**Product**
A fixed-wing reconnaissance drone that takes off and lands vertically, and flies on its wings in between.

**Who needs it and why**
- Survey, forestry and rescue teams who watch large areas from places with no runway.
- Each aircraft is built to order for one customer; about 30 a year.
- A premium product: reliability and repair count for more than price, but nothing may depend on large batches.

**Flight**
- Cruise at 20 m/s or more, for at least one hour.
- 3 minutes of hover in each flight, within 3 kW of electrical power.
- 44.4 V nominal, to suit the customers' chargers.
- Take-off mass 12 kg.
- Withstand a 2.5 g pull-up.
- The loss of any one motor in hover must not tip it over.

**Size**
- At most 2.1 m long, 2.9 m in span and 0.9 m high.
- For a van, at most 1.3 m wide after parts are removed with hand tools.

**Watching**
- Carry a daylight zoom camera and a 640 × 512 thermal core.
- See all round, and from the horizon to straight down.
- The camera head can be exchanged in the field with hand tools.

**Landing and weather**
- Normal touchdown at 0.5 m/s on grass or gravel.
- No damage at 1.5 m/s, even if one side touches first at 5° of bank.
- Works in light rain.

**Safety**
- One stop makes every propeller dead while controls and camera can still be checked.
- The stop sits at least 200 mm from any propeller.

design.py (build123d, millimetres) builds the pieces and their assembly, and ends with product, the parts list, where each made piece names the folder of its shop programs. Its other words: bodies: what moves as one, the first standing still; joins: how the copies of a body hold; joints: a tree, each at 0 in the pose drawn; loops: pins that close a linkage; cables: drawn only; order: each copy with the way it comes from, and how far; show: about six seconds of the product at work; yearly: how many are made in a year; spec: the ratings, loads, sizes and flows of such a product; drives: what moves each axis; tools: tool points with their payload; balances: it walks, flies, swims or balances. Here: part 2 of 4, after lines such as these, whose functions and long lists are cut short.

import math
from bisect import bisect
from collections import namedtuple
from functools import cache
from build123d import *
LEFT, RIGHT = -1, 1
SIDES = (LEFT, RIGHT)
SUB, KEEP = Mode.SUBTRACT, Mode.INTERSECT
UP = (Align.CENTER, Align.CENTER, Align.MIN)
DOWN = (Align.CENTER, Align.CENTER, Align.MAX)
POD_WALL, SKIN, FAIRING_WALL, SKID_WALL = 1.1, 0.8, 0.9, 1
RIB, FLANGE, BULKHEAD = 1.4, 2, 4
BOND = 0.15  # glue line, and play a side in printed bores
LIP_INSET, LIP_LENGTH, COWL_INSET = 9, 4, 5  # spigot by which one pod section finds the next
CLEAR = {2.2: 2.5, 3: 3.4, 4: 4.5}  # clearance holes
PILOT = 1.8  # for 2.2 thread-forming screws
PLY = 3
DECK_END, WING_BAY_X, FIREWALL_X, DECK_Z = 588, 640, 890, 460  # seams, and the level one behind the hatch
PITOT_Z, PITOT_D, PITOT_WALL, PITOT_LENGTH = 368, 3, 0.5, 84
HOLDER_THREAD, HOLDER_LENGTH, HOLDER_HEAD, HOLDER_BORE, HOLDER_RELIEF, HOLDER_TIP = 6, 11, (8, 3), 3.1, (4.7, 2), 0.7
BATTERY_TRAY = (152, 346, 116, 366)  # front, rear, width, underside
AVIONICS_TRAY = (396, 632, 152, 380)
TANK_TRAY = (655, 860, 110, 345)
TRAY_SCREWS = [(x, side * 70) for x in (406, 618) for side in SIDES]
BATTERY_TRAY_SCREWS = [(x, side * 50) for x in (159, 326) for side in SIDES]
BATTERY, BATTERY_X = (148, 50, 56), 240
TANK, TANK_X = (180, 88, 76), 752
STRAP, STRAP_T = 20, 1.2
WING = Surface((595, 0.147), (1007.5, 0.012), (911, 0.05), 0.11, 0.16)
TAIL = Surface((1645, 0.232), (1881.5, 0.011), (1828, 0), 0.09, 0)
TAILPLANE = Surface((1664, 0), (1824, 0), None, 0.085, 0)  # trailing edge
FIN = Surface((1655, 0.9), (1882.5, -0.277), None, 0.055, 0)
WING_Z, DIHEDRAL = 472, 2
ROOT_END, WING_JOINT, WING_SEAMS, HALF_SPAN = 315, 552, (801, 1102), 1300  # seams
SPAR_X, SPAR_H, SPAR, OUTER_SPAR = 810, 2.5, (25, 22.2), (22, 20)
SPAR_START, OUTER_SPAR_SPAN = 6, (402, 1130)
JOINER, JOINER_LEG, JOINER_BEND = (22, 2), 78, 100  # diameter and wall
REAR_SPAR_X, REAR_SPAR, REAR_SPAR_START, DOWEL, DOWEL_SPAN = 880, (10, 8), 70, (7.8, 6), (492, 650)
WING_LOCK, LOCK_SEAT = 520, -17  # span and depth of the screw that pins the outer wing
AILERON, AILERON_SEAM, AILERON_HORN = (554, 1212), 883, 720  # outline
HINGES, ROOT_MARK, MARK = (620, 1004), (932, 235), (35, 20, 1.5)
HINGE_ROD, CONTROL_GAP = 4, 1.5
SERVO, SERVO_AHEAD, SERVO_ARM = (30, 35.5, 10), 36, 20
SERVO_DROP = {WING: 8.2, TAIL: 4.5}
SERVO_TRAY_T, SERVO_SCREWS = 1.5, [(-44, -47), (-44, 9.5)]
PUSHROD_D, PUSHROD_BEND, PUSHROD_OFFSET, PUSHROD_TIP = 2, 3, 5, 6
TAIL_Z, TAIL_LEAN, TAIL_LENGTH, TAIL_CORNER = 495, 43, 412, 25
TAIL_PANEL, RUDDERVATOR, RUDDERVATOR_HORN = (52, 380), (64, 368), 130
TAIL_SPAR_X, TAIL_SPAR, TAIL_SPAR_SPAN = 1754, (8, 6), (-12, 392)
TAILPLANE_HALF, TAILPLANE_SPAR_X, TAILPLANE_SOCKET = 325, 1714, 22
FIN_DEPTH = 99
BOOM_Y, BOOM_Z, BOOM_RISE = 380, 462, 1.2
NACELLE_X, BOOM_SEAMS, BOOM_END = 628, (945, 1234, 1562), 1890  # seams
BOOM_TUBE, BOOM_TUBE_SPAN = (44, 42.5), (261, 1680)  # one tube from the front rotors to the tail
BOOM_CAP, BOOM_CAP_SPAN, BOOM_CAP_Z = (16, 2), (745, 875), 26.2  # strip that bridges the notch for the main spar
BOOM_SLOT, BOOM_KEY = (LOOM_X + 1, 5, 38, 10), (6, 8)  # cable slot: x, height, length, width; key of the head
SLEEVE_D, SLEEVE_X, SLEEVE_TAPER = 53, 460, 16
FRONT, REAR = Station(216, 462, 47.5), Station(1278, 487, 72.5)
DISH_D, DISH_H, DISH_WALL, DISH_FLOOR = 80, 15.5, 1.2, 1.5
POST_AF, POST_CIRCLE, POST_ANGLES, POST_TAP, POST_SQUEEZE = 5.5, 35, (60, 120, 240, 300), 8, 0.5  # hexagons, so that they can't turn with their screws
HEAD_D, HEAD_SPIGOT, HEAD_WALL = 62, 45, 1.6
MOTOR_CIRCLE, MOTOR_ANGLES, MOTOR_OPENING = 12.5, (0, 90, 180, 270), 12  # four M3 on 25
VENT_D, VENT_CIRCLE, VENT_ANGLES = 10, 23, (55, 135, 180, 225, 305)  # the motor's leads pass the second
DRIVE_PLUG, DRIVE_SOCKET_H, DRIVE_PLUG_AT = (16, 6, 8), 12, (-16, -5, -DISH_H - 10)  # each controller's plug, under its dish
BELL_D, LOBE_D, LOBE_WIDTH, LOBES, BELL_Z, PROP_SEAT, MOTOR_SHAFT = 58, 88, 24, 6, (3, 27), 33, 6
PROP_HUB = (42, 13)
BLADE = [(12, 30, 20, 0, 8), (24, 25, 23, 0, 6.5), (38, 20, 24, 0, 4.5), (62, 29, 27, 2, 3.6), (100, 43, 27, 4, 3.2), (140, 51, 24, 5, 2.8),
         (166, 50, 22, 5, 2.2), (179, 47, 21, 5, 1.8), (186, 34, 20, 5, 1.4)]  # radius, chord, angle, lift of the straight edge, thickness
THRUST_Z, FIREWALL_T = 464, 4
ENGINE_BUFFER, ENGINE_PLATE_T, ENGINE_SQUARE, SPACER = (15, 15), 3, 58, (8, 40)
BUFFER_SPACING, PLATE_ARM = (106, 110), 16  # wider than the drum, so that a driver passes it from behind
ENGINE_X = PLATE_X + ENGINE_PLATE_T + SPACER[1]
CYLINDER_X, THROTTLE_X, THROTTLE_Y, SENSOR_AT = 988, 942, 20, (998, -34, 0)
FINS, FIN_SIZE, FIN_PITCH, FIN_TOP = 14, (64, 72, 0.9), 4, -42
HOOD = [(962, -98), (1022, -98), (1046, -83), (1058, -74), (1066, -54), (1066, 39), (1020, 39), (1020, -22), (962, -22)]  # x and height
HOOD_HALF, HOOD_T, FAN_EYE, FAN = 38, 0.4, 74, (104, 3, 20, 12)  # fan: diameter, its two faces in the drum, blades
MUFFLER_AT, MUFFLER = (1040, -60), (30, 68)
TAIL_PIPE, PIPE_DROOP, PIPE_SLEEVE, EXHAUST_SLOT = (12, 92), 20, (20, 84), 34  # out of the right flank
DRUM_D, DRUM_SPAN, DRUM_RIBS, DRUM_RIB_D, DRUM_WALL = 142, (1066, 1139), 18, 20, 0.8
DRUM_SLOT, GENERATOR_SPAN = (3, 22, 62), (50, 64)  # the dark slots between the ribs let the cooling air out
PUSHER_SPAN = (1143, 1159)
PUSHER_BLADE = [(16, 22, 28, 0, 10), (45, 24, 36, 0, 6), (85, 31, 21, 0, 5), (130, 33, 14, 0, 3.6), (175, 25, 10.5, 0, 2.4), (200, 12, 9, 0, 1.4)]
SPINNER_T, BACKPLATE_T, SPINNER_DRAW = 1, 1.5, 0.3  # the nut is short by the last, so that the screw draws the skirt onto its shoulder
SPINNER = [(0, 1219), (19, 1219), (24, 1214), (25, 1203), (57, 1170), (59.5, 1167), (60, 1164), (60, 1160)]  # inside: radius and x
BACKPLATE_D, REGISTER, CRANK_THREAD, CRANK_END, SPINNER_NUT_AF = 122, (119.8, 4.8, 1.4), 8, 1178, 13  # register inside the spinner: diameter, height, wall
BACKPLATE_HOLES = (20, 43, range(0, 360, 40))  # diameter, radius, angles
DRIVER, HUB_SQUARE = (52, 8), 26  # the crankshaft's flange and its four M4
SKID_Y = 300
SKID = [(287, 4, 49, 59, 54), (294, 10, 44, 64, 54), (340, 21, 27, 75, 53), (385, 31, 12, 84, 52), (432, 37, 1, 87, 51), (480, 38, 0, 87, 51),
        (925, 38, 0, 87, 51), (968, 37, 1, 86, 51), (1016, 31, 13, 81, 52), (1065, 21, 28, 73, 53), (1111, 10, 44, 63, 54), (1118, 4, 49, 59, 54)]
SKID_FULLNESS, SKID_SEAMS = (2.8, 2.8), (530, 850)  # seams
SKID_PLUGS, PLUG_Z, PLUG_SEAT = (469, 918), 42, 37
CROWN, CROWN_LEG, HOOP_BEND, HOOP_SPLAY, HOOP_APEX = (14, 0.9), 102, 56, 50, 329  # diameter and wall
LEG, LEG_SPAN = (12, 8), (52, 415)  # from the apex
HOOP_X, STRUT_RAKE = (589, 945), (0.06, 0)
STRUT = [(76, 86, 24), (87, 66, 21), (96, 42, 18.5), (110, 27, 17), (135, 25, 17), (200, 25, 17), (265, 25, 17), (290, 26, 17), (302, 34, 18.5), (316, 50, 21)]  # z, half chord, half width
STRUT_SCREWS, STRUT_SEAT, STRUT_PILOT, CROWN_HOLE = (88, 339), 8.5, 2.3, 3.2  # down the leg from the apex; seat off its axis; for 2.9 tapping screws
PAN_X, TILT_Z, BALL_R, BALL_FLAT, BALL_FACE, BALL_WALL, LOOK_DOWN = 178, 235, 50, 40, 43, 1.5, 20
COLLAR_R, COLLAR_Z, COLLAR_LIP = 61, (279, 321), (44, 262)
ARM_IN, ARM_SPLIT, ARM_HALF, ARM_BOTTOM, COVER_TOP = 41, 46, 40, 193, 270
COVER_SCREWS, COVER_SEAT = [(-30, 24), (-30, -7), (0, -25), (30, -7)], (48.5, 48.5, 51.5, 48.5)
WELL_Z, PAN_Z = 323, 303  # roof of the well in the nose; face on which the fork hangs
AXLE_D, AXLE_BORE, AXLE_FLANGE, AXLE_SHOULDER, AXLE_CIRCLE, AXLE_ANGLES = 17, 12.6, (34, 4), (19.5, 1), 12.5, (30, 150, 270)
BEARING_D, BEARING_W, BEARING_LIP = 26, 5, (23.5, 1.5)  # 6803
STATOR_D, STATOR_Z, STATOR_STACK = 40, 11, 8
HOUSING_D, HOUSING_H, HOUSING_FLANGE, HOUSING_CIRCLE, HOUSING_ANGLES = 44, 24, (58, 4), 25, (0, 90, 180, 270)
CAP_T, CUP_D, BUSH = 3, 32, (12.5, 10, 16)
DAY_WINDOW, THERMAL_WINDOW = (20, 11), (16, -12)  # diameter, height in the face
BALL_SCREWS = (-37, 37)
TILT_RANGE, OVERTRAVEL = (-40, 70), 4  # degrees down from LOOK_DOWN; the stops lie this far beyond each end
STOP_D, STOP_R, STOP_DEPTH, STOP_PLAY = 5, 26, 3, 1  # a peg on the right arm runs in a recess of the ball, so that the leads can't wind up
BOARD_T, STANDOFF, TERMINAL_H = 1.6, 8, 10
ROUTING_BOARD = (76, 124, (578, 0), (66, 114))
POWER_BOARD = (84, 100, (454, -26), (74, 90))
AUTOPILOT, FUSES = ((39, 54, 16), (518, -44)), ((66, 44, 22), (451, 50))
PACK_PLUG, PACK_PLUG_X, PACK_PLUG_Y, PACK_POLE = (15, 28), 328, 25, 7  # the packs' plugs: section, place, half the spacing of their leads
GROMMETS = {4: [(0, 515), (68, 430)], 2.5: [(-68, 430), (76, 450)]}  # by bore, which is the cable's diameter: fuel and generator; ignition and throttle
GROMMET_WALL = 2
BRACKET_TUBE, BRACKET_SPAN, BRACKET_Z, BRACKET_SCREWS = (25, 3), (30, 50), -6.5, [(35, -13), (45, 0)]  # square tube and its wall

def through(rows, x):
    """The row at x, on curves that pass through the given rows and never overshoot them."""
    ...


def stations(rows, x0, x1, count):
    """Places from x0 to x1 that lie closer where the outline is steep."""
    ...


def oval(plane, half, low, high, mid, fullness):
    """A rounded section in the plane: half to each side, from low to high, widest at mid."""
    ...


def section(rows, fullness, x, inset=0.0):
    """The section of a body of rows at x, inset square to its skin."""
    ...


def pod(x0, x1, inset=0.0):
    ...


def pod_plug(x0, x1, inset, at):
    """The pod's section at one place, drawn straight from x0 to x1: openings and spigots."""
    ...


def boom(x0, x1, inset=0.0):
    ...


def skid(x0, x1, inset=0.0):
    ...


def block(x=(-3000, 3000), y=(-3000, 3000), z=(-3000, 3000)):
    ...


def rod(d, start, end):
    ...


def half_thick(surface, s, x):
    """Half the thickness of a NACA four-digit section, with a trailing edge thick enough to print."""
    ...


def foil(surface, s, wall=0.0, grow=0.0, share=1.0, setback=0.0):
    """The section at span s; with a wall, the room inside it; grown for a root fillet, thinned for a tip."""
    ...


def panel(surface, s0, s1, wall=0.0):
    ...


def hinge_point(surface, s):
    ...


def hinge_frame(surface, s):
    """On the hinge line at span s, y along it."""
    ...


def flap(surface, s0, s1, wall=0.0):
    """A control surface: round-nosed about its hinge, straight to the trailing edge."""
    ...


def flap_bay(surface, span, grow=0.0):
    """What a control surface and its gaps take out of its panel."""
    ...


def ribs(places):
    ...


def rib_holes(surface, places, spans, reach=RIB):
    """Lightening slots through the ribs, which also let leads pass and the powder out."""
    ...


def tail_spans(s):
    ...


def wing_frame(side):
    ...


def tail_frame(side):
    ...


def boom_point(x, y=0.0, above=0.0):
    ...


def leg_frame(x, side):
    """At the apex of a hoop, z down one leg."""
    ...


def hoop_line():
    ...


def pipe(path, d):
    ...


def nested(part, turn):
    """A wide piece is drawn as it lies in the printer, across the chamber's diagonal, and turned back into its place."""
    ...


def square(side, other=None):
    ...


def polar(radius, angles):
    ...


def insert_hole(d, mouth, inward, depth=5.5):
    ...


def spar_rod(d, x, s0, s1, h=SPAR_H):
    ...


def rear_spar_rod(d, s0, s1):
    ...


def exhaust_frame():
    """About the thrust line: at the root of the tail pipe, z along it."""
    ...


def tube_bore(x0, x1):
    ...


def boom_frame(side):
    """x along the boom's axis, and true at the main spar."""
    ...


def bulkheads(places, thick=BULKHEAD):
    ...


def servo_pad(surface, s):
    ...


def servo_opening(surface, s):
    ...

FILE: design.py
def control_surface(surface, s0, s1, places, horn=None, hinges=()):
    with BuildPart() as room:
        add(flap(surface, s0 + FLANGE, s1 - FLANGE, SKIN + 0.05))
        add(ribs([*places, *(s + side * (MARK[1] / 2 + 1.9) for s in hinges for side in SIDES)]), mode=SUB)
        if horn:
            add(block(y=(horn - 2.5, horn + 2.5)), mode=SUB)
    with BuildPart() as part:
        add(flap(surface, s0, s1))
        add(room.part, mode=SUB)
        if horn:
            with BuildSketch(Plane(hinge_frame(surface, horn) * Rot(90, 0, 0))):
                Polygon((-3.5, -3), (-3.5, -SERVO_ARM), (3.2, -SERVO_ARM - 1.4), (20, -3), align=None)
                with Locations((0, -SERVO_ARM)):
                    Circle(3.6)
                    Circle(PUSHROD_D / 2 + 0.1, mode=SUB)
            extrude(amount=1.5, both=True)
        for s in hinges:
            add(block((-20, 21), (-MARK[1] / 2 - 0.5, MARK[1] / 2 + 0.5), (-30, 30)).moved(hinge_frame(surface, s)), mode=SUB)
        add(rod(HINGE_ROD + 2 * BOND, hinge_point(surface, s0 - 1), hinge_point(surface, s1 + 1)), mode=SUB)
    return part.part


@cache
def make_right_inner_aileron():
    return control_surface(WING, AILERON[0], AILERON_SEAM, [800], AILERON_HORN, HINGES[:1])


@cache
def make_right_outer_aileron():
    return control_surface(WING, AILERON_SEAM, AILERON[1], [1110], None, HINGES[1:])


def hinge_block(s):
    """Let into the wing's rear web, and standing a little proud of the upper skin."""
    half, axis = MARK[0] / 2, hinge_point(WING, s)
    skin = lambda x, side: side * (1 + side * WING.bias) * half_thick(WING, s, axis.X + x) - axis.Z
    with BuildPart() as hinge:
        with BuildSketch(Plane.XZ):
            Polygon((-half, skin(-half, -1)), (2, skin(2, -1)), (half, 3), (half, skin(half, 1) + MARK[2]), (-half, skin(-half, 1) + MARK[2]), align=None)
            Circle(HINGE_ROD / 2 + BOND, mode=SUB)
            with Locations((-10.5, 0)):
                Circle(4, mode=SUB)
        extrude(amount=MARK[1] / 2, both=True)
        chamfer(hinge.faces().sort_by(Axis.Z)[-1].edges(), 0.8)
    return hinge.part


def make_inner_hinge():
    return hinge_block(HINGES[0])


def make_outer_hinge():
    return hinge_block(HINGES[1])


def make_root_plate():
    with BuildPart() as plate:
        with BuildSketch():
            RectangleRounded(*MARK[:2], 2)
        extrude(amount=MARK[2])
    return plate.part


def make_servo_tray():
    """Turned over, it serves the other hand."""
    with BuildPart() as tray:
        with BuildSketch():
            with Locations((-44, -19)):
                RectangleRounded(42, 70, 4)
            with Locations((-SERVO_AHEAD, 0)):
                Rectangle(17, 5, mode=SUB)
            with Locations(*SERVO_SCREWS):
                Circle(CLEAR[2.2] / 2, mode=SUB)
        extrude(amount=SERVO_TRAY_T / 2, both=True)
    return tray.part


# ---------------------------------------------------------------- booms and tail

def make_boom_sleeve():
    length, r, bore = NACELLE_X - SLEEVE_X - 0.6, SLEEVE_D / 2, BOOM_TUBE[0] / 2 + BOND
    with BuildPart() as sleeve:
        with BuildSketch(Plane.XZ):
            Polygon((bore, 0), (bore + 1, 0), (r, SLEEVE_TAPER), (r, length), (bore, length), (bore, length - 4), (r - FAIRING_WALL, length - 4),
                    (r - FAIRING_WALL, SLEEVE_TAPER), (bore, SLEEVE_TAPER - 6), align=None)
        revolve(axis=Axis.Z)
    return sleeve.part


def post_holes(grow, high):
    with BuildPart() as holes:
        with BuildSketch():
            with Locations(*polar(POST_CIRCLE, POST_ANGLES)):
                RegularPolygon(POST_AF / 2 + grow, 6, major_radius=False)
        extrude(amount=high, both=True)
    return holes.part


def drive_socket_place(station, up):
    """From the middle between a station's dishes: the face on which a controller's plug sits."""
    x, y, z = DRIVE_PLUG_AT
    turn = -1 if station is REAR else 1
    return turn * x, turn * up * y, up * (station.gap / 2 + DISH_H + z)


def drive_socket_way(station, up, grow=BOND, below=DRIVE_SOCKET_H + 1, above=4):
    x, y, z = drive_socket_place(station, up)
    long, wide = DRIVE_PLUG[0] / 2 + grow, DRIVE_PLUG[1] / 2 + grow
    return block((x - long, x + long), (y - wide, y + wide), sorted((z - up * below, z + up * above)))


def make_boom_head():
    half, (key, deep) = FRONT.gap / 2, BOOM_KEY
    shoulder, rise = (boom_point(BOOM_TUBE_SPAN[0]) - boom_point(FRONT.x)).length, Rot(0, -BOOM_RISE, 0)
    with BuildPart() as head:
        Cylinder(HEAD_D / 2, FRONT.gap)
        with Locations((0, 0, half - 1), (0, 0, 1 - half)):
            Cylinder(DISH_D / 2, 2)
        add([along_x(BOOM_TUBE[0], 0, shoulder).moved(rise), along_x(BOOM_TUBE[1] - 2 * BOND, 0, shoulder + HEAD_SPIGOT).moved(rise)])
        add((along_x(BOOM_TUBE[0], shoulder - 1, shoulder + deep - 0.5) & block(y=(BOND - key / 2, key / 2 - BOND), z=(-30, 0))).moved(rise))  # key
        Cylinder(HEAD_D / 2 - HEAD_WALL, FRONT.gap, mode=SUB)
        add(along_x(BOOM_TUBE[1] - 2 * BOND - 2 * HEAD_WALL, 0, shoulder + HEAD_SPIGOT + 1).moved(rise), mode=SUB)
        add([drive_socket_way(FRONT, up, 1.6, 5, -1).moved(Pos(dx, 0, 0)) for up in SIDES for dx in (-4.2, 0)])  # seats of the sockets
        add([drive_socket_way(FRONT, up) for up in SIDES], mode=SUB)
        add(post_holes(BOND, FRONT.gap), mode=SUB)
    return head.part


def saddle_shape(inset):
    """The waisted seat of the rear dishes."""
    half, r = REAR.gap / 2 - 1.5 * inset, DISH_D / 2 - inset
    with BuildPart() as seat:
        with BuildSketch(Plane((REAR.x, 0, REAR.z), (1, 0, 0), (0, -1, 0))):
            with BuildLine():
                Polyline((r, REAR.gap / 2 - 4), (r, half), (0, half), (0, -half), (r, -half), (r, 4 - REAR.gap / 2))
                Spline(*[(radius - inset, z) for radius, z in ((40, 4 - REAR.gap / 2), (31, -24), (26.5, -12), (25.5, 0), (26.5, 12), (31, 24), (40, REAR.gap / 2 - 4))])
            make_face()
        revolve(axis=Axis((REAR.x, 0, 0), (0, 0, 1)))
    return seat.part


def make_rotor_saddle():
    x0, x1 = BOOM_SEAMS[1:]
    middle = Pos(REAR.x, 0, REAR.z)
    with BuildPart() as room:
        add(boom(x0 + FLANGE, x1 - FLANGE, FAIRING_WALL))
        add(saddle_shape(2))
        add(bulkheads((REAR.x, REAR.x + 43), 3) + bulkheads([1440], FLANGE), mode=SUB)
        with Locations(*[(REAR.x + x, y, REAR.z) for x, y in polar(POST_CIRCLE, POST_ANGLES)]):
            Cylinder(POST_AF / 2 + 1.85, 2 * REAR.gap, mode=SUB)
    with BuildPart() as saddle:
        add(boom(x0, x1))
        add(saddle_shape(0))
        add(room.part, mode=SUB)
        with Locations(middle):
            with Locations((-22, 0, 0)):
                Cylinder(9, 2 * REAR.gap, mode=SUB)  # air for the controllers
            with Locations((17, 0, 0)):
                Cylinder(14, 2 * REAR.gap, mode=SUB)  # room for fingers at the plugs
        add([drive_socket_way(REAR, up, 1.6, 8, 1.5).moved(middle * Pos(dx, 0, 0)) for up in SIDES for dx in (-6, 0)])  # seats of the sockets, which clock the saddle on the boom
        add([drive_socket_way(REAR, up).moved(middle) for up in SIDES], mode=SUB)
        add(tube_bore(x0 - 1, x1 + 1), mode=SUB)
        add(post_holes(BOND, REAR.gap).moved(middle), mode=SUB)
    return saddle.part


@cache
def make_left_tail_cone():
    x0, end = BOOM_SEAMS[2], BOOM_TUBE_SPAN[1]
    tail, flat, fin = Pos(0, BOOM_Y, 0) * tail_frame(LEFT), Pos(0, 0, TAIL_Z), Pos(0, 0, TAIL_Z) * Rot(-90, 0, 0)
    stub, r = BOOM_Y - TAILPLANE_HALF, TAIL_SPAR[0] / 2 + BOND
    with BuildPart() as room:
        add(boom(x0 + FLANGE, BOOM_END - 2, FAIRING_WALL))
        add(panel(TAIL, 5, TAIL_PANEL[0] - RIB, SKIN).moved(tail))
        add(panel(FIN, 9, FIN_DEPTH - 1.5, SKIN).moved(fin))
        add(panel(TAILPLANE, 9, stub - RIB, SKIN).moved(flat))
        add([wall & rod(58, boom_point(x0), boom_point(BOOM_END)) for wall in bulkheads([1630], FLANGE) + bulkheads([end - 0.5], 4)], mode=SUB)
        add(spar_rod(TAIL_SPAR[0] + 4, TAIL_SPAR_X, -40, TAIL_PANEL[0], 0).moved(tail), mode=SUB)
        add(block((TAILPLANE_SPAR_X - r - 2, TAILPLANE_SPAR_X + r + 2), (stub - TAILPLANE_SOCKET - 3, stub), (-12, 10)).moved(flat), mode=SUB)
    with BuildPart() as cone:
        add(boom(x0, BOOM_END))
        add(panel(TAIL, 3, TAIL_PANEL[0]).moved(tail))
        add(panel(FIN, 7, FIN_DEPTH).moved(fin))
        add(panel(TAILPLANE, 7, stub).moved(flat))
        add(room.part, mode=SUB)
        add([tube_bore(x0 - 1, end), rod(BOOM_TUBE[1] - 4, boom_point(end - 1), boom_point(end + 5))], mode=SUB)
        add([way.moved(tail) for way in (spar_rod(2 * r, TAIL_SPAR_X, TAIL_SPAR_SPAN[0], TAIL_PANEL[0] + 1, 0), *rib_holes(TAIL, [TAIL_PANEL[0] - RIB / 2], tail_spans))], mode=SUB)
        add(spar_rod(2 * r, TAILPLANE_SPAR_X, stub - TAILPLANE_SOCKET - 1, stub + 1, 0).moved(flat), mode=SUB)
        add(block((TAILPLANE_SPAR_X - r - 0.1, TAILPLANE_SPAR_X + r + 0.1), (stub - TAILPLANE_SOCKET - 1.1, stub + 1), (-30, 0)).moved(flat), mode=SUB)
    return cone.part


@cache
def make_left_tail_panel():
    (s0, s1), places = TAIL_PANEL, (160, 270)
    with BuildPart() as room:
        add(panel(TAIL, s0 + RIB, s1 - RIB, SKIN))
        add([flap_bay(TAIL, RUDDERVATOR, RIB), *ribs(places)], mode=SUB)
    with BuildPart() as fin:
        add(panel(TAIL, s0, s1))
        add(flap_bay(TAIL, RUDDERVATOR), mode=SUB)
        add(room.part, mode=SUB)
        add(rib_holes(TAIL, (s0 + RIB / 2, *places, s1 - RIB / 2), tail_spans), mode=SUB)
        add(servo_pad(TAIL, RUDDERVATOR_HORN))
        add(servo_opening(TAIL, RUDDERVATOR_HORN), mode=SUB)
        add([spar_rod(TAIL_SPAR[0] + 2 * BOND, TAIL_SPAR_X, s0 - 1, s1 + 1, 0), rod(HINGE_ROD + 2 * BOND, hinge_point(TAIL, s0 - 1), hinge_point(TAIL, s1 + 1))], mode=SUB)
    return nested(fin.part, Rot(0, -45, 0))


@cache
def make_left_ruddervator():
    return control_surface(TAIL, *RUDDERVATOR, (210, 290), RUDDERVATOR_HORN)


def apex_shape(wall):
    """From the top of the left panel round both corners to the top of the right one."""
    start = TAIL_LENGTH - TAIL_CORNER * math.tan(math.radians(TAIL_LEAN / 2))
    pivot = tail_frame(LEFT) * Pos(0, start, -TAIL_CORNER)
    left = [foil(TAIL, TAIL_PANEL[1] + (BULKHEAD if wall else 0), wall).moved(tail_frame(LEFT))]
    left += [foil(TAIL, start, wall).moved(pivot * Rot(-TAIL_LEAN * k / 5, 0, 0) * Pos(0, -start, TAIL_CORNER)) for k in range(6)]
    return Solid.make_loft(left + [wire.mirror(Plane.XZ) for wire in reversed(left)], ruled=True)


def make_tail_apex():
    with BuildPart() as apex:
        add(apex_shape(0))
        add(apex_shape(SKIN + 0.1), mode=SUB)
        ways = [spar_rod(TAIL_SPAR[0] + 2 * BOND, TAIL_SPAR_X, TAIL_PANEL[1] - 1, TAIL_SPAR_SPAN[1], 0), *rib_holes(TAIL, [TAIL_PANEL[1] + BULKHEAD / 2], tail_spans, BULKHEAD)]
        ways = [way.moved(tail_frame(LEFT)) for way in ways]
        add(ways + [way.mirror(Plane.XZ) for way in ways], mode=SUB)
    return apex.part


def make_tailplane():
    length, places = TAILPLANE_HALF - BOND, (108, 216)
    with BuildPart() as room:
        add(panel(TAILPLANE, RIB, length - RIB, SKIN))
        add(ribs(places), mode=SUB)
    with BuildPart() as plane:
        add(panel(TAILPLANE, 0, length))
        add(room.part, mode=SUB)
        add(rib_holes(TAILPLANE, (RIB / 2, *places, length - RIB / 2), lambda s: [(TAILPLANE_SPAR_X - 36, TAILPLANE_SPAR_X - 10), (TAILPLANE_SPAR_X + 10, TAILPLANE_SPAR_X + 60)]), mode=SUB)
        add(spar_rod(TAIL_SPAR[0] + 2 * BOND, TAILPLANE_SPAR_X, -1, length + 1, 0), mode=SUB)
    return plane.part


# ---------------------------------------------------------------- landing gear

def make_crown():
    with BuildPart() as crown:
        add(pipe(hoop_line(), CROWN[0]))
        add(pipe(hoop_line(), CROWN[0] - 2 * CROWN[1]), mode=SUB)
        add([rod(CROWN_HOLE, (0, -side * CROWN[0], STRUT_SCREWS[0]), (0, 0, STRUT_SCREWS[0])).moved(Pos(0, 0, -HOOP_APEX) * leg_frame(0, side)) for side in SIDES], mode=SUB)
    return crown.part


def make_leg():
    """Drilled in its upper wall only: the lower one is in tension."""
    return tube(LEG, LEG_SPAN, [(STRUT_PILOT, far, (0, 0, 1)) for far in STRUT_SCREWS])


def strut_shape(which, wall):
    wires = []
    for z in stations(STRUT, STRUT[0][0] - bool(wall), STRUT[-1][0] + bool(wall), 24):
        near = [(through(STRUT, z + wall * k / 4), wall * math.sqrt(1 - k * k / 16)) for k in range(-4, 5)]
        chord, width = min(r[0] - w for r, w in near), through(STRUT, z)[1] - wall / math.cos(math.radians(HOOP_SPLAY))
        centre = (HOOP_X[which] + STRUT_RAKE[which] * (z - 195), (HOOP_APEX - z) * math.tan(math.radians(HOOP_SPLAY)), z)
        wires.append(oval(Plane(centre), chord, -width, width, 0, (2.3, 2.3)))
    return Solid.make_loft(wires)


def strut(which):
    x, leg = HOOP_X[which], leg_frame(HOOP_X[which], RIGHT)
    with BuildPart() as room:
        add(strut_shape(which, FAIRING_WALL + 0.1))
        add([block(z=(far - 5, far + 5)).moved(leg) for far in STRUT_SCREWS], mode=SUB)
    with BuildPart() as fairing:
        add(strut_shape(which, 0))
        add(room.part, mode=SUB)
        add(pod(x - 66, x + 66, -BOND), mode=SUB)
        add(skid(x - 110, x + 110, -BOND).moved(Pos(0, SKID_Y, 0)), mode=SUB)
        add(block(y=(-100, BOND)), mode=SUB)
        add([pipe(hoop_line().moved(Pos(x, 0, HOOP_APEX)), CROWN[0] + 2 * BOND), rod(LEG[0] + 2 * BOND, (0, 0, CROWN_LEG), (0, 0, LEG_SPAN[1])).moved(leg)], mode=SUB)
        for far in STRUT_SCREWS:
            add([rod(CLEAR[3], (0, 0, far), (0, -20, far)).moved(leg), rod(7, (0, -STRUT_SEAT, far), (0, -20, far)).moved(leg)], mode=SUB)
    return nested(fairing.part, Rot(-23, 0, 0))


@cache
def make_right_front_strut():
    return strut(0)


@cache
def make_right_rear_strut():
    return strut(1)


def skid_section(x0, x1):
    """Bulkheads at the seams, a socket for the leg and a drain plug where they fall in it."""
    legs = [Pos(0, -SKID_Y, 0) * leg_frame(x, RIGHT) for x in HOOP_X if x0 < x < x1]
    plugs, joints = [x for x in SKID_PLUGS if x0 < x < x1], [x for x in SKID_SEAMS if x in (x0, x1)]
    plug = lambda x0, x1, inset, at: Solid.extrude(Face(section(SKID, SKID_FULLNESS, at, inset)).moved(Pos(x0 - at, 0, 0)), (x1 - x0, 0, 0))
    with BuildPart() as room:
        add(skid(x0 + (RIB if x0 in joints else 4), x1 - (RIB if x1 in joints else 4), SKID_WALL))
        for leg in legs:
            x = leg.position.X
            add(block((x - 1, x + 1)) - rod(26, (x - 2, -8, 26), (x + 2, -8, 26)), mode=SUB)
            add(rod(LEG[0] + 6, (0, 0, 300), (0, 0, LEG_SPAN[1] + 3)).moved(leg), mode=SUB)
        add([rod(11, (x, PLUG_SEAT - 7, PLUG_Z), (x, 60, PLUG_Z)) for x in plugs], mode=SUB)
    with BuildPart() as hull:
        add(skid(x0, x1))
        add(room.part, mode=SUB)
        if x1 in joints:
            add(plug(x1 - RIB / 2, x1 + LIP_LENGTH, 6 + 2 * BOND, x1))
            add(plug(x1 - 2 * RIB, x1 + LIP_LENGTH + 1, 7.5, x1), mode=SUB)
        if x0 in joints:
            add(plug(x0 - 1, x0 + 2 * RIB, 6, x0), mode=SUB)
        for leg in legs:
            add(rod(LEG[0] + 2 * BOND, (0, 0, 300), (0, 0, LEG_SPAN[1])).moved(leg), mode=SUB)
        for x in plugs:
            add([insert_hole(4, (x, PLUG_SEAT, PLUG_Z), (0, -1, 0), 9), rod(8.2, (x, PLUG_SEAT, PLUG_Z), (x, 60, PLUG_Z))], mode=SUB)
    return hull.part


@cache
def make_right_skid_nose():
    return skid_section(SKID[0][0], SKID_SEAMS[0])


@cache
def make_right_skid_middle():
    return skid_section(*SKID_SEAMS)


@cache
def make_right_skid_tail():
    return skid_section(SKID_SEAMS[1], SKID[-1][0])


def tube(size, span, holes=()):
    """Fibre tube along x, which its maker cuts and drills to the drawing. Holes: diameter, place, way out from the axis."""
    with BuildPart() as part:
        with BuildSketch(Plane.YZ.offset(span[0])):
            Circle(size[0] / 2)
            if size[1]:
                Circle(size[1] / 2, mode=SUB)
        extrude(amount=span[1] - span[0])
        for d, x, way in holes:
            add(rod(d, (x, 0, 0), Vector(x, 0, 0) + Vector(way) * size[0]), mode=SUB)
    return part.part


def span_frame(frame, x, h=0.0, side=RIGHT):
    """For a tube drawn along x that lies along the span."""
    return frame * Pos(x, 0, h) * Rot(0, 0, 90 * side)


def boom_tube(side):
    """Both spars pass through it, and so clock it in the nacelle."""
    inward, (x, z, long, wide), (key, deep) = boom_frame(side).inverse(), BOOM_SLOT, BOOM_KEY
    with BuildPart() as part:
        add(tube(BOOM_TUBE, BOOM_TUBE_SPAN))
        add([way.moved(inward * wing_frame(side)) for way in (spar_rod(SPAR[0] + 2 * BOND, SPAR_X, 0, side * WING_JOINT), rear_spar_rod(REAR_SPAR[0] + 2 * BOND, 0, side * WING_JOINT))], mode=SUB)
        with BuildSketch(Plane.XZ):
            with Locations((x, z)):
                SlotOverall(long, wide)
        extrude(amount=side * BOOM_TUBE[0], mode=SUB)
        add(block((0, BOOM_TUBE_SPAN[0] + deep), (-key / 2, key / 2), (-30, 0)), mode=SUB)
        add([drive_socket_way(REAR, up).moved(inward * Pos(REAR.x, side * BOOM_Y, REAR.z)) for up in SIDES], mode=SUB)
    return part.part


def make_left_boom():
    return boom_tube(LEFT)


def make_right_boom():
    return boom_tube(RIGHT)


def make_boom_cap():
    with BuildPart() as strip:
        Box(BOOM_CAP_SPAN[1] - BOOM_CAP_SPAN[0] - 1, *BOOM_CAP, align=UP)
    return strip.part


def make_centre_spar():
    return tube(SPAR, (SPAR_START, WING_JOINT - 0.5), [(4.2, WING_LOCK, (0, 0, -1))])


def make_outer_spar():
    return tube(OUTER_SPAR, (OUTER_SPAR_SPAN[0], OUTER_SPAR_SPAN[1] - 0.5), [(4.2, WING_LOCK, (0, 0, -1))])


def make_rear_spar():
    return tube(REAR_SPAR, (REAR_SPAR_START, WING_JOINT - 0.5))


def make_wing_dowel():
    return tube(DOWEL, (DOWEL_SPAN[0], DOWEL_SPAN[1] - 0.5))


def make_tail_spar():
    return tube(TAIL_SPAR, (TAIL_SPAR_SPAN[0] + 0.5, TAIL_SPAR_SPAN[1] - 0.5))


def make_tailplane_spar():
    return tube(TAIL_SPAR, (-TAILPLANE_HALF - TAILPLANE_SOCKET, TAILPLANE_HALF + TAILPLANE_SOCKET))


def make_aileron_rod():
    return tube((HINGE_ROD, 2.5), (0.5, AILERON[1] - AILERON[0] + 8))


def make_ruddervator_rod():
    return tube((HINGE_ROD, 2.5), (0.5, TAIL_PANEL[1] - TAIL_PANEL[0] - 0.5))


def joiner_line():
    rise = math.radians(DIHEDRAL)
    leg = lambda side, far: Vector(0, side * far * math.cos(rise), far * math.sin(rise))
    tangent = JOINER_BEND * math.tan(rise)
    return Wire([Edge.make_line(leg(LEFT, JOINER_LEG), leg(LEFT, tangent)),
                 Edge.make_three_point_arc(leg(LEFT, tangent), (0, 0, JOINER_BEND / math.cos(rise) - JOINER_BEND), leg(RIGHT, tangent)),
                 Edge.make_line(leg(RIGHT, tangent), leg(RIGHT, JOINER_LEG))])


def make_wing_joiner():
    with BuildPart() as joiner:
        add(pipe(joiner_line(), JOINER[0]))
        add(pipe(joiner_line(), JOINER[0] - 2 * JOINER[1]), mode=SUB)
    return joiner.part


def pushrod_length(surface):
    return math.hypot(SERVO_AHEAD, SERVO_DROP[surface])


def pushrod(surface):
    """A wire with both ends bent square; they lie on the y axis and at the rod's length."""
    length = pushrod_length(surface)
    with BuildLine() as line:
        FilletPolyline((0, -PUSHROD_TIP), (0, PUSHROD_OFFSET), (length, PUSHROD_OFFSET), (length, -PUSHROD_TIP), radius=PUSHROD_BEND)
    with BuildPart() as wire:
        add(pipe(line.wire(), PUSHROD_D))
    return wire.part


def make_aileron_pushrod():
    return pushrod(WING)


def make_ruddervator_pushrod():
    return pushrod(TAIL)


# ---------------------------------------------------------------- trays and plates

def tray(size, holes=(), slots=(), windows=(), sockets=()):
    front, rear, width, _ = size
    with BuildPart() as plate:
        with BuildSketch():
            with Locations(((front + rear) / 2, 0)):
                RectangleRounded(rear - front, width, 5)
            for x, y in holes:
                with Locations((x, y)):
                    Circle(CLEAR[3] / 2, mode=SUB)
            for x, y in slots:
                with Locations((x, y)):
                    SlotOverall(STRAP + 5, 3, mode=SUB)
            for x, y, length, across in windows:
                with Locations((x, y)):
                    RectangleRounded(length, across, 5, mode=SUB)
            for x, y in sockets:
                with Locations((x, y)):
                    RectangleRounded(PACK_PLUG[0] + 0.3, PACK_PLUG[1] + 0.3, 2, mode=SUB)
        extrude(amount=PLY)
    return plate.part


BATTERY_STRAPS, TANK_STRAPS = (BATTERY_X - 28, BATTERY_X + 4 + 62), (TANK_X - 45, TANK_X + 35)


def board_holes(board):
    (x, y), (along, across) = board[2:]
    return [(x + a * along / 2, y + b * across / 2) for a in SIDES for b in SIDES]


def make_battery_tray():
    """Open over the gimbal's screws and plug."""
    return tray(BATTERY_TRAY, BATTERY_TRAY_SCREWS, [(x, side * (BATTERY[1] + STRAP_T / 2)) for x in BATTERY_STRAPS for side in SIDES],
                [(PAN_X + 8, 0, 108, 64)], [(PACK_PLUG_X, side * PACK_PLUG_Y) for side in SIDES])


def make_avionics_tray():
    return tray(AVIONICS_TRAY, TRAY_SCREWS + board_holes(ROUTING_BOARD) + board_holes(POWER_BOARD), (),
                [(*ROUTING_BOARD[2], 52, 98), (*POWER_BOARD[2], 60, 74), (AUTOPILOT[1][0], 26, 32, 64)])


def make_tank_tray():
    return tray(TANK_TRAY, (), [(x, side * (TANK[1] + STRAP_T) / 2) for x in TANK_STRAPS for side in SIDES], [(TANK_X + dx, 0, 44, 64) for dx in (-52, 0, 52)])


def make_firewall():
    """The engine bay's skin laps its edge and is bonded to it with gap-filling epoxy."""
    with BuildPart() as wall:
        add(pod_plug(FIREWALL_X, FIREWALL_X + FIREWALL_T, POD_WALL + 0.3, FIREWALL_X + FIREWALL_T / 2))
        with BuildSketch(Plane.YZ.offset(FIREWALL_X)):
            for y, z, d in [(y, z, bore + 2 * GROMMET_WALL) for bore, places in GROMMETS.items() for y, z in places] + [(y, THRUST_Z + z, CLEAR[4]) for y, z in square(*BUFFER_SPACING)]:
                with Locations((y, z)):
                    Circle(d / 2)
        extrude(amount=FIREWALL_T, mode=SUB)
    return wall.part

def make_engine_plate():
    across, high = BUFFER_SPACING
    with BuildPart() as plate:
        with BuildSketch(Plane.YZ):
            RectangleRounded(ENGINE_SQUARE + 8, ENGINE_SQUARE + 8, 4)
            for side in SIDES:
                SlotCenterToCenter(math.hypot(across, high), PLATE_ARM, rotation=side * math.degrees(math.atan2(high, across)))
            with Locations((BRACKET_SPAN[0], BRACKET_Z)):
                RectangleRounded(2 * (BRACKET_SPAN[1] - BRACKET_SPAN[0]) + 2, BRACKET_TUBE[0] + 1, 4)
            Circle(22, mode=SUB)
            with Locations(*square(*BUFFER_SPACING), *square(ENGINE_SQUARE)):
                Circle(CLEAR[4] / 2, mode=SUB)
            with Locations(*BRACKET_SCREWS):
                Circle(CLEAR[3] / 2, mode=SUB)
        extrude(amount=ENGINE_PLATE_T)
    return plate.part


def make_throttle_bracket():
    """x from the engine plate to the servo."""
    side, wall = BRACKET_TUBE
    with BuildPart() as bracket:
        with BuildSketch(Plane.XZ.offset(-BRACKET_SPAN[1])):
            with Locations((side / 2, BRACKET_Z)):
                Rectangle(side, side)
                Rectangle(side - 2 * wall, side - 2 * wall, mode=SUB)
        extrude(amount=BRACKET_SPAN[1] - BRACKET_SPAN[0])
        with Locations(*[Plane((0, y, z), z_dir=(-1, 0, 0)) for y, z in BRACKET_SCREWS]):
            Hole(1.5, wall)  # M3
    return bracket.part


def make_engine_spacer():
    return ring(SPACER[0], 4.2, 0, SPACER[1])


def register_outline():
    """From the top of the rim out to the shoulder on which the spinner's skirt stands."""
    r, high, shoulder = REGISTER[0] / 2, REGISTER[1], SPINNER[-1][1] - PUSHER_SPAN[1]
    return [(r - LEAD_IN, high), (r, high - LEAD_IN), (r, shoulder), (BACKPLATE_D / 2, shoulder), (BACKPLATE_D / 2, 0)]


def make_backplate():
    bore, rim, (d, radius, angles) = CRANK_THREAD / 2 + 0.05, REGISTER[0] / 2 - REGISTER[2], BACKPLATE_HOLES
    with BuildPart() as plate:
        add(turned([(bore, 0), (bore, BACKPLATE_T), (rim, BACKPLATE_T), (rim, REGISTER[1]), *register_outline()]))
        with Locations(*polar(radius, angles)):
            Hole(d / 2)
        with Locations(*square(HUB_SQUARE)):
            Hole(CLEAR[4] / 2)
    return plate.part


def spinner_profile():
    """Its inside, from the nose back: radius, and depth from the nose."""
    return [(r, SPINNER[0][1] - x) for r, x in SPINNER]


def make_spinner():
    inside = spinner_profile()
    with BuildPart() as spinner:
        with BuildSketch(Plane.XZ):
            with BuildLine():
                Polyline(*inside, (0, inside[-1][1]), close=True)
            room = make_face()
            offset(amount=SPINNER_T)
            add(room, mode=SUB)
            with Locations((CLEAR[4] / 2, inside[-1][1])):
                Rectangle(BACKPLATE_D, BACKPLATE_D, align=(Align.MIN, Align.MAX), mode=KEEP)
        revolve(axis=Axis.Z)
    return spinner.part


def make_pitot_tube():
    with BuildPart() as probe:
        Cylinder(PITOT_D / 2, PITOT_LENGTH, align=UP)
        Cylinder(PITOT_D / 2 - PITOT_WALL, PITOT_LENGTH, align=UP, mode=SUB)
    return probe.part


def turned(outline):
    """A revolve about z of (radius, z) corners."""
    with BuildPart() as part:
        with BuildSketch(Plane.XZ):
            Polygon(*outline, align=None)
        revolve(axis=Axis.Z)
    return part.part


def make_pitot_holder():
    (d, high), (root, wide), bore, r = HOLDER_HEAD, HOLDER_RELIEF, HOLDER_BORE / 2, HOLDER_THREAD / 2
    tip = high - HOLDER_LENGTH
    return turned([(bore, high), (d / 2, high), (d / 2, 0), (root / 2, 0), (root / 2, -wide), (r, -wide), (r, tip + HOLDER_TIP), (r - HOLDER_TIP, tip), (bore, tip)])


def bare_board(board):
    with BuildPart() as plate:
        with BuildSketch():
            RectangleRounded(board[0], board[1], 3)
            with GridLocations(*board[3], 2, 2):
                Circle(1.6, mode=SUB)
        extrude(amount=BOARD_T)
    return plate.part


def make_routing_board():
    return bare_board(ROUTING_BOARD)


def make_power_board():
    return bare_board(POWER_BOARD)


# ---------------------------------------------------------------- lift rotors

def make_motor_dish():
    with BuildPart() as dish:
        Cylinder(DISH_D / 2, DISH_H, align=DOWN)
        chamfer(dish.edges().sort_by(Axis.Z)[-1], 1)
        with Locations((0, 0, -DISH_FLOOR)):
            Cylinder(DISH_D / 2 - DISH_WALL, DISH_H, align=DOWN, mode=SUB)
        Hole(MOTOR_OPENING / 2)
        with Locations(*polar(MOTOR_CIRCLE, MOTOR_ANGLES), *polar(POST_CIRCLE, POST_ANGLES)):
            Hole(CLEAR[3] / 2, DISH_FLOOR)
        with Locations(*polar(VENT_CIRCLE, VENT_ANGLES)):
            Hole(VENT_D / 2, DISH_FLOOR)
    return dish.part


def post_length(station):
    """A little short, so that the screws draw the dishes onto the boom."""
    return station.gap + 2 * (DISH_H - DISH_FLOOR) - POST_SQUEEZE


def post(station):
    half = post_length(station) / 2
    with BuildPart() as standoff:
        with BuildSketch():
            RegularPolygon(POST_AF / 2, 6, major_radius=False)
        extrude(amount=half, both=True)
        with Locations(Pos(0, 0, half), Rot(180, 0, 0) * Pos(0, 0, half)):
            Hole(1.5, POST_TAP)
    return standoff.part


def make_front_post():
    return post(FRONT)


def make_rear_post():
    return post(REAR)


def make_motor_base():
    with BuildPart() as base:
        with BuildSketch():
            Circle(24.5)
            with PolarLocations(VENT_CIRCLE + 1.5, 4, 45):
                Circle(9, mode=SUB)
        extrude(amount=4)
        Cylinder(8.5, 24, align=UP)
        Cylinder(6.5, 24, align=UP, mode=SUB)
        with Locations(*polar(MOTOR_CIRCLE, MOTOR_ANGLES)):
            Cylinder(1.5, 4, align=UP, mode=SUB)
    return base.part


def ring(outer, inner, z0, z1, slots=0):
    """A plain ring; with slots, a wound stator."""
    with BuildPart() as part:
        with BuildSketch(Plane.XY.offset(z0)):
            Circle(outer / 2)
            Circle(inner / 2, mode=SUB)
            if slots:
                with PolarLocations(outer / 2, slots):
                    Rectangle((outer - inner) * 0.7, 2, mode=SUB)
        extrude(amount=z1 - z0)
    return part.part


def make_motor_windings():
    return ring(50, 17, 7, 22, 12)


def make_motor_bearing():
    return ring(13, MOTOR_SHAFT + 0.06, 0, 5)


def make_motor_bell():
    low, high = BELL_Z
    with BuildPart() as bell:
        for wall, mode in ((0, Mode.ADD), (0.8, SUB)):
            with BuildSketch(Plane.XY.offset(low)):
                with PolarLocations((LOBE_D + BELL_D) / 4 - 3, LOBES, 30):
                    RectangleRounded((LOBE_D - BELL_D) / 2 + 6 - 2 * wall, LOBE_WIDTH - 2 * wall, 6 - wall)
                Circle(BELL_D / 2 - wall)
            extrude(amount=high - low - wall, mode=mode)
        add(ring(53, 50.6, low + 3, high))  # magnets
        add(turned([(0, high), (BELL_D / 2 - 6, high), (PROP_HUB[0] / 2 - 2, PROP_SEAT), (0, PROP_SEAT)]))  # knurled seat
        Cylinder(PROP_HUB[0] / 2 - 3, PROP_SEAT - 2, align=UP, mode=SUB)
        add(rod(MOTOR_SHAFT, (0, 0, 0.5), (0, 0, PROP_SEAT + PROP_HUB[1] + 10)))
    return bell.part


def propeller(rows, hub, bore, hand, pulls=True):
    """Two blades along x, of the right hand (1) or the left (-1). It pulls toward +z, away from its seat, or pushes onto it."""
    d, high = hub
    wires = []
    for radius, chord, angle, lift, thick in rows:
        back = Vector(0, -hand * math.cos(math.radians(angle)), -math.sin(math.radians(angle)))
        edge = Vector(radius, hand * (0.45 * rows[0][1] + lift), high - 0.8 + lift)
        place = lambda share, height: edge + back * chord * share + back.cross(Axis.X.direction) * height
        heights = ((0, 0.5), (0.375, thick - 0.5), (1, 0.25))  # from the leading edge back
        faces = [Edge.make_bezier(*[place(share if pulls else 1 - share, side * height) for share, height in heights]) for side in SIDES]
        wires.append(Wire(faces + [Edge.make_line(faces[0] @ end, faces[1] @ end) for end in (0, 1)]))
    blade = Solid.make_loft(wires)
    with BuildPart() as prop:
        Cylinder(d / 2, high, align=UP)
        chamfer(prop.edges().filter_by(GeomType.CIRCLE), 1)
        add([blade, blade.rotate(Axis.Z, 180)])
        add([rod(d - 4, (0, 0, high), (0, 0, high + 5)), rod(d - 4, (0, 0, -5), (0, 0, 0)), rod(bore + 0.1, (0, 0, -1), (0, 0, high + 1))], mode=SUB)
    return prop.part


def make_upper_propeller():
    return propeller(BLADE, PROP_HUB, MOTOR_SHAFT, 1)


def make_lower_propeller():
    return propeller(BLADE, PROP_HUB, MOTOR_SHAFT, -1, pulls=False)  # pitched the other way, so that a pair's torques cancel


def make_pusher_propeller():
    with BuildPart() as prop:
        add(propeller(PUSHER_BLADE, (62, PUSHER_SPAN[1] - PUSHER_SPAN[0]), CRANK_THREAD, -1))
        with Locations(*square(HUB_SQUARE)):
            Hole(CLEAR[4] / 2)
    return prop.part


# ---------------------------------------------------------------- engine set, about the thrust line

def along_x(d, x0, x1, y=0, z=0):
    return rod(d, (x0, y, z), (x1, y, z))


CRANK_D, CRANK_BORE, CRANK_FLAT, CRANK_BEARINGS = 15, 11, 6.5, (1004, 1052)
CRANK_BEARING_D, CRANK_BEARING_W, CRANK_NOSE = 32, 9, 39  # 6002, and the crankcase round them
SPINNER_NUT_LENGTH = SPINNER[0][1] - PUSHER_SPAN[1] - BACKPLATE_T - SPINNER_DRAW


def make_engine():
    with BuildPart() as engine:
        with BuildSketch(Plane.YZ.offset(ENGINE_X)):
            RectangleRounded(ENGINE_SQUARE + 12, ENGINE_SQUARE + 12, 6)
            with Locations(*square(ENGINE_SQUARE)):
                Circle(2, mode=SUB)
        extrude(amount=8)
        add([along_x(54, ENGINE_X + 4, 1016), along_x(CRANK_NOSE, 1010, DRUM_SPAN[0] - 3), along_x(42, DRUM_SPAN[0] - 5, DRUM_SPAN[0] - HOOD_T - 0.2), along_x(26, ENGINE_X - 30, ENGINE_X + 2)])
        add([along_x(40, DRUM_SPAN[0] - 2, DRUM_SPAN[0]), rod(9, (SENSOR_AT[0], -20, 0), SENSOR_AT)])  # seat of the drum; crank sensor
        with Locations((CYLINDER_X, 0, -15)):
            Cylinder(19, 80, align=DOWN)
            Cylinder(7, 106, align=DOWN)  # spark plug
        with Locations(*[(CYLINDER_X, 0, FIN_TOP - FIN_PITCH * k) for k in range(FINS)]):
            Box(*FIN_SIZE)
        add([along_x(46, ENGINE_X + 14, CRANK_BEARINGS[0]), along_x(CRANK_BEARING_D, CRANK_BEARINGS[0] - 1, CRANK_BEARINGS[1] + CRANK_BEARING_W), along_x(CRANK_D + 1, 1000, DRUM_SPAN[0]),
             along_x(13, ENGINE_X - 31, ENGINE_X + 15), rod(31, (CYLINDER_X, 0, -10), (CYLINDER_X, 0, -84)), rod(4.1, (THROTTLE_X, -10, 0), (THROTTLE_X, 14, 0))], mode=SUB)
    return engine.part


def make_crankshaft():
    """Hollow, with one overhung web whose counterweight lies opposite the pin."""
    web, seat = (CRANK_BEARINGS[0] - 7, CRANK_BEARINGS[0] - 1), PUSHER_SPAN[0] - DRIVER[1]
    with BuildPart() as crank:
        add(along_x(42, *web) & (block(z=(4, 30)) + block(y=(-CRANK_D / 2 - 1, CRANK_D / 2 + 1))))
        add([along_x(CRANK_D, web[0], PUSHER_SPAN[0] - 1), along_x(8, CYLINDER_X - 6, web[1], 0, -14), along_x(CRANK_THREAD, PUSHER_SPAN[0] - 1, CRANK_END)])
        add([along_x(CRANK_BORE, web[0], seat - 2), block((seat, PUSHER_SPAN[0]), z=(CRANK_FLAT, CRANK_D))], mode=SUB)
    return crank.part


def make_propeller_driver():
    with BuildPart() as flange:
        add([ring(DRIVER[0], CRANK_D, 0, DRIVER[1]), block((-CRANK_D, -CRANK_FLAT), (-CRANK_D / 2, CRANK_D / 2), (0, DRIVER[1]))])  # keyed by the shaft's flat
        with Locations(*square(HUB_SQUARE)):
            Hole(2)  # M4
    return flange.part


def make_crank_bearing():
    return ring(CRANK_BEARING_D, CRANK_D + 0.06, 0, CRANK_BEARING_W)


def make_muffler():
    (x, z), (d, length), (pipe_d, pipe_length) = MUFFLER_AT, MUFFLER, TAIL_PIPE
    passages = lambda wall: [rod(d - 2 * wall, (x, wall - length / 2, z), (x, length / 2 - wall, z)), along_x(14 - 2 * wall, CYLINDER_X, x + 9 - wall, 0, -32),
                             rod(13 - 2 * wall, (x, 0, -32), (x, 0, z)), rod(pipe_d - 2 * wall, (0, 0, 0), (0, 0, pipe_length + wall)).moved(exhaust_frame())]
    with BuildPart() as muffler:
        add(passages(0))
        add([*passages(0.8), rod(38, (CYLINDER_X, 0, 0), (CYLINDER_X, 0, -90)), along_x(54.4, ENGINE_X, 1017)], mode=SUB)
    return muffler.part


def make_cooling_hood():
    """The fan draws the bay's air in at the fins and over the muffler; the sleeve round the tail pipe breathes with it."""
    (mouth, floor), exhaust = HOOD[0], exhaust_frame()
    with BuildPart() as hood:
        for wall, mode in ((0, Mode.ADD), (HOOD_T, SUB)):
            with BuildSketch(Plane.XZ):
                Polygon(*HOOD, align=None)
                if wall:
                    offset(amount=-wall, kind=Kind.INTERSECTION)
            extrude(amount=HOOD_HALF - wall, both=True, mode=mode)
        add(rod(PIPE_SLEEVE[0], (0, 0, 0), (0, 0, PIPE_SLEEVE[1])).moved(exhaust) & block(y=(HOOD_HALF - HOOD_T / 2, 200)))
        add(rod(PIPE_SLEEVE[0] - 2 * HOOD_T, (0, 0, 0), (0, 0, PIPE_SLEEVE[1] + 1)).moved(exhaust), mode=SUB)
        add(block((mouth - 1, mouth + 1), (HOOD_T - HOOD_HALF, HOOD_HALF - HOOD_T), (floor + HOOD_T, FIN_TOP + 2)), mode=SUB)
        add([along_x(54, ENGINE_X, 1016), along_x(CRANK_NOSE, 1010, 1030), along_x(FAN_EYE, DRUM_SPAN[0] - 1, DRUM_SPAN[0] + 1), rod(38.4, (CYLINDER_X, 0, 0), (CYLINDER_X, 0, -30)),
             rod(14.4, (CYLINDER_X, 0, -90), (CYLINDER_X, 0, -110))], mode=SUB)
    return hood.part


def fluted(wall):
    length, circle = DRUM_SPAN[1] - DRUM_SPAN[0], (DRUM_D - DRUM_RIB_D) / 2
    with BuildPart() as rib:
        with Locations((0, 0, wall)):
            Cylinder(DRUM_RIB_D / 2 - wall, length - 2 * wall, align=UP)
        fillet(rib.edges().sort_by(Axis.Z)[-1], DRUM_RIB_D / 2 - 1.5 - wall)
    with BuildPart() as drum:
        with Locations((0, 0, wall)):
            Cylinder(circle - 2 - wall, length - 5 - 2 * wall, align=UP)
        with PolarLocations(circle, DRUM_RIBS):
            add(rib.part)
    return drum.part


def make_generator_housing():
    """A drawn shell over the fan and the starter-generator."""
    back, (wide, z0, z1) = DRUM_SPAN[1] - DRUM_SPAN[0] - 5, DRUM_SLOT
    with BuildPart() as drum:
        add(fluted(0))
        add(fluted(DRUM_WALL), mode=SUB)
        add(ring(66, 64, GENERATOR_SPAN[0] - 1, back - DRUM_WALL / 2))  # holds the stator
        with BuildSketch():
            Circle(FAN_EYE / 2)
            Circle(21, mode=SUB)
            with PolarLocations(0, 2):
                Rectangle(FAN_EYE, 6, rotation=45, mode=SUB)
                Rectangle(FAN_EYE, 6, rotation=135, mode=SUB)
        extrude(amount=2 * DRUM_WALL, mode=SUB)
        with Locations((0, 0, z0)):
            with PolarLocations(DRUM_D / 2 - 9, DRUM_RIBS, 180 / DRUM_RIBS):
                Box(14, wide, z1 - z0, align=UP, mode=SUB)
        with Locations((0, 0, back)):
            with PolarLocations(42, 18):
                Hole(5.5, 2 * DRUM_WALL)
        Hole(CRANK_D / 2 + 1)
    return drum.part


def make_cooling_fan():
    d, z0, z1, blades = FAN
    with BuildPart() as fan:
        add([ring(d, CRANK_D, z1 - DRUM_WALL, z1), ring(CRANK_D + 6, CRANK_D, z0, z1)])
        with Locations((0, 0, z0)):
            with PolarLocations((d + FAN_EYE) / 4 - 4, blades):
                Box((d - FAN_EYE) / 2 + 6, DRUM_WALL, z1 - z0, align=UP)
    return fan.part


def make_generator_stator():
    return ring(64, 38, *GENERATOR_SPAN, 12)


def make_generator_rotor():
    return ring(37, CRANK_D, *GENERATOR_SPAN)


def make_throttle_lever():
    """In the servo's frame: the carburettor's shaft, and a pin that the servo's arm carries."""
    with BuildPart() as lever:
        with BuildSketch(Plane.XZ.offset(-5)):
            with Locations((0, -SERVO_ARM / 2)):
                SlotCenterToCenter(SERVO_ARM, 7, rotation=90)
        extrude(amount=1.5)
        add([rod(4, (0, 4, 0), (0, 29, 0)), rod(PUSHROD_D, (0, -2, -SERVO_ARM), (0, 4, -SERVO_ARM))])
        with Locations((0, THROTTLE_Y, 0)):
            Cylinder(6.35, 1, rotation=(0, 45, 0))  # butterfly, half open
    return lever.part


def make_spinner_nut():
    length = SPINNER_NUT_LENGTH
    with BuildPart() as nut:
        with BuildSketch():
            RegularPolygon(SPINNER_NUT_AF / 2, 6, major_radius=False)
        extrude(amount=length)
        Cylinder(CRANK_THREAD / 2, 22, align=UP, mode=SUB)
        with Locations((0, 0, length)):
            Cylinder(2, 12, align=DOWN, mode=SUB)
    return nut.part


# ---------------------------------------------------------------- gimbal

def barrel(inset, bottom):
    """The fork's outside, about the pan axis."""
    r = COLLAR_R - inset
    with BuildPart() as shape:
        with BuildSketch(Plane.XZ):
            with BuildLine():
                arc = TangentArc((r, COLLAR_LIP[1]), (r - 7, bottom), tangent=(0, -1))
                Polyline(arc @ 1, (0, bottom), (0, COLLAR_Z[1]), (r, COLLAR_Z[1]), arc @ 0)
            make_face()
        revolve(axis=Axis.Z)
    return shape.part


def arm_outline(y0, y1, top):
    with BuildPart() as arm:
        with BuildSketch(Plane.XZ.offset(-y1)):
            with Locations((0, ARM_BOTTOM + ARM_HALF)):
                Circle(ARM_HALF)
                Rectangle(2 * ARM_HALF, top - ARM_BOTTOM - ARM_HALF, align=(Align.CENTER, Align.MIN))
        extrude(amount=y1 - y0)
    return arm.part


def make_gimbal_fork():
    (low, high), (lip, lip_z) = COLLAR_Z, COLLAR_LIP
    with BuildPart() as room:
        add(turned([(0, lip_z + 2), (lip, lip_z + 2), (COLLAR_R - 1.5, low + 0.6), (COLLAR_R - 1.5, PAN_Z - 3), (0, PAN_Z - 3)]))
        add([block(y=sorted((side * ARM_IN, side * (ARM_IN + 3)))) for side in SIDES], mode=SUB)
    with BuildPart() as fork:
        add([arm_outline(ARM_IN, 70, low + 2), arm_outline(-70, -ARM_IN, low + 2)])
        add(barrel(0, ARM_BOTTOM - 3), mode=KEEP)
        add(turned([(0, lip_z), (lip, lip_z), (COLLAR_R, low), (COLLAR_R, high), (COLLAR_R - 1.5, high), (COLLAR_R - 1.5, PAN_Z), (0, PAN_Z)]))
        add(room.part, mode=SUB)
        add(Solid.make_sphere(BALL_R + 2, Plane((0, 0, TILT_Z))) & block(y=(-ARM_IN, ARM_IN)), mode=SUB)
        add(rod(STOP_D, (0, BALL_FLAT - STOP_DEPTH + STOP_PLAY, TILT_Z + STOP_R), (0, ARM_IN + 1, TILT_Z + STOP_R)))  # tilt stop
        with Locations((0, 0, PAN_Z)):
            Hole(AXLE_BORE / 2, 4)
            with Locations(*polar(AXLE_CIRCLE, AXLE_ANGLES)):
                Hole(CLEAR[3] / 2, 4)
        for side in SIDES:
            across = lambda d, x, z, y0=ARM_IN - 1, y1=70: rod(d, (x, side * y0, TILT_Z + z), (x, side * y1, TILT_Z + z))
            add([block(y=sorted((side * ARM_SPLIT, side * 70)), z=(0, COVER_TOP)), across(34, 0, 0, ARM_IN + 3), across(AXLE_BORE, 0, 0)], mode=SUB)
            add([across(CLEAR[3], x, z) for x, z in polar(AXLE_CIRCLE, AXLE_ANGLES)] + [across(PILOT, x, z, ARM_IN + 0.8) for x, z in COVER_SCREWS], mode=SUB)
            add([block((-6, 6), sorted((side * (ARM_SPLIT + 1), side * 56)), (COVER_TOP - 1, low + 2)), across(9, 0, PAN_Z - 10 - TILT_Z, ARM_IN - 1, ARM_IN + 4)], mode=SUB)  # cable way
    return fork.part


@cache
def make_right_fork_cover():
    with BuildPart() as room:
        add(barrel(1.5, ARM_BOTTOM - 3))
        add(rod(40, (0, 0, TILT_Z), (0, 70, TILT_Z)) + block((-17, 17), (0, 70), (TILT_Z, COVER_TOP + 1)), mode=KEEP)
    with BuildPart() as cover:
        add(arm_outline(ARM_SPLIT, 70, COVER_TOP - 0.2))
        add(barrel(0, ARM_BOTTOM - 3), mode=KEEP)
        add(block((-37.5, 37.5), z=(0, COVER_TOP - 0.2)), mode=KEEP)
        add(room.part, mode=SUB)
        for (x, z), seat in zip(COVER_SCREWS, COVER_SEAT):
            add([rod(CLEAR[2.2], (x, 0, TILT_Z + z), (x, 70, TILT_Z + z)), rod(4.8, (x, seat, TILT_Z + z), (x, 70, TILT_Z + z))], mode=SUB)
    return cover.part


CAMERA_Y = 2


@cache
def ball():
    """Looking along -x, about the tilt axis y."""
    across = lambda d, y0, y1: rod(d, (0, y0, 0), (0, y1, 0))
    face, floor = ARM_IN - AXLE_FLANGE[1] - AXLE_SHOULDER[1], BALL_FLAT - STOP_DEPTH
    beyond = OVERTRAVEL + math.degrees(math.asin(STOP_D / 2 / STOP_R))
    with BuildPart() as room:
        Sphere(BALL_R - BALL_WALL, rotation=(90, 0, 0))
        add(block((2 - BALL_FACE, 60), (BALL_WALL - BALL_FLAT, floor - BALL_WALL)), mode=KEEP)
        add([across(HOUSING_D + 4, -50, -26), across(CUP_D + 8, 30, 50), *[along_x(8, -60, 60, 0, z) for z in BALL_SCREWS]], mode=SUB)
    with BuildPart() as shell:
        Sphere(BALL_R, rotation=(90, 0, 0))
        add(block((-BALL_FACE, 60), (-BALL_FLAT, BALL_FLAT)), mode=KEEP)
        add(room.part, mode=SUB)
        add([across(AXLE_FLANGE[0] + 2, -50, -face), across(HOUSING_D + 0.2, -face, -20), across(AXLE_FLANGE[0] + 2, face, 50), across(CUP_D + 0.2, 20, face)], mode=SUB)
        add([along_x(d + 0.2, -60, -35, CAMERA_Y, z) for d, z in (DAY_WINDOW, THERMAL_WINDOW)], mode=SUB)
        with BuildSketch(Plane.YZ.rotated((0, LOOK_DOWN + TILT_RANGE[0] - beyond, 0))):  # the stop's recess, open at the rim, where the peg enters
            with Locations((floor, STOP_R - STOP_D / 2 - STOP_PLAY)):
                Rectangle(BALL_R - floor, BALL_R, align=Align.MIN)
        revolve(axis=Axis.Y, revolution_arc=TILT_RANGE[1] - TILT_RANGE[0] + 2 * beyond, mode=SUB)
    return shell.part


def make_ball_front():
    with BuildPart() as half:
        add(ball())
        add(block((-60, 0)), mode=KEEP)
        add([along_x(PILOT, -7, 0, 0, z) for z in BALL_SCREWS], mode=SUB)
    return half.part


def make_ball_back():
    with BuildPart() as half:
        add(ball())
        add(block((0, 60)), mode=KEEP)
        add([along_x(d, x, 60, 0, z) for z in BALL_SCREWS for d, x in ((CLEAR[2.2], 0), (5.4, 2))], mode=SUB)
    return half.part


BEARING_Z = AXLE_FLANGE[1] + AXLE_SHOULDER[1]  # along a joint, from the face of its axle's flange
CAP_Z = BEARING_Z + HOUSING_H
UPPER_BEARING_Z = CAP_Z + 2
CLIP_Z = UPPER_BEARING_Z + BEARING_W
ROTOR_SPAN = (BEARING_Z + STATOR_Z - 2, BEARING_Z + STATOR_Z + STATOR_STACK + 2)
LEAD_IN = 0.4
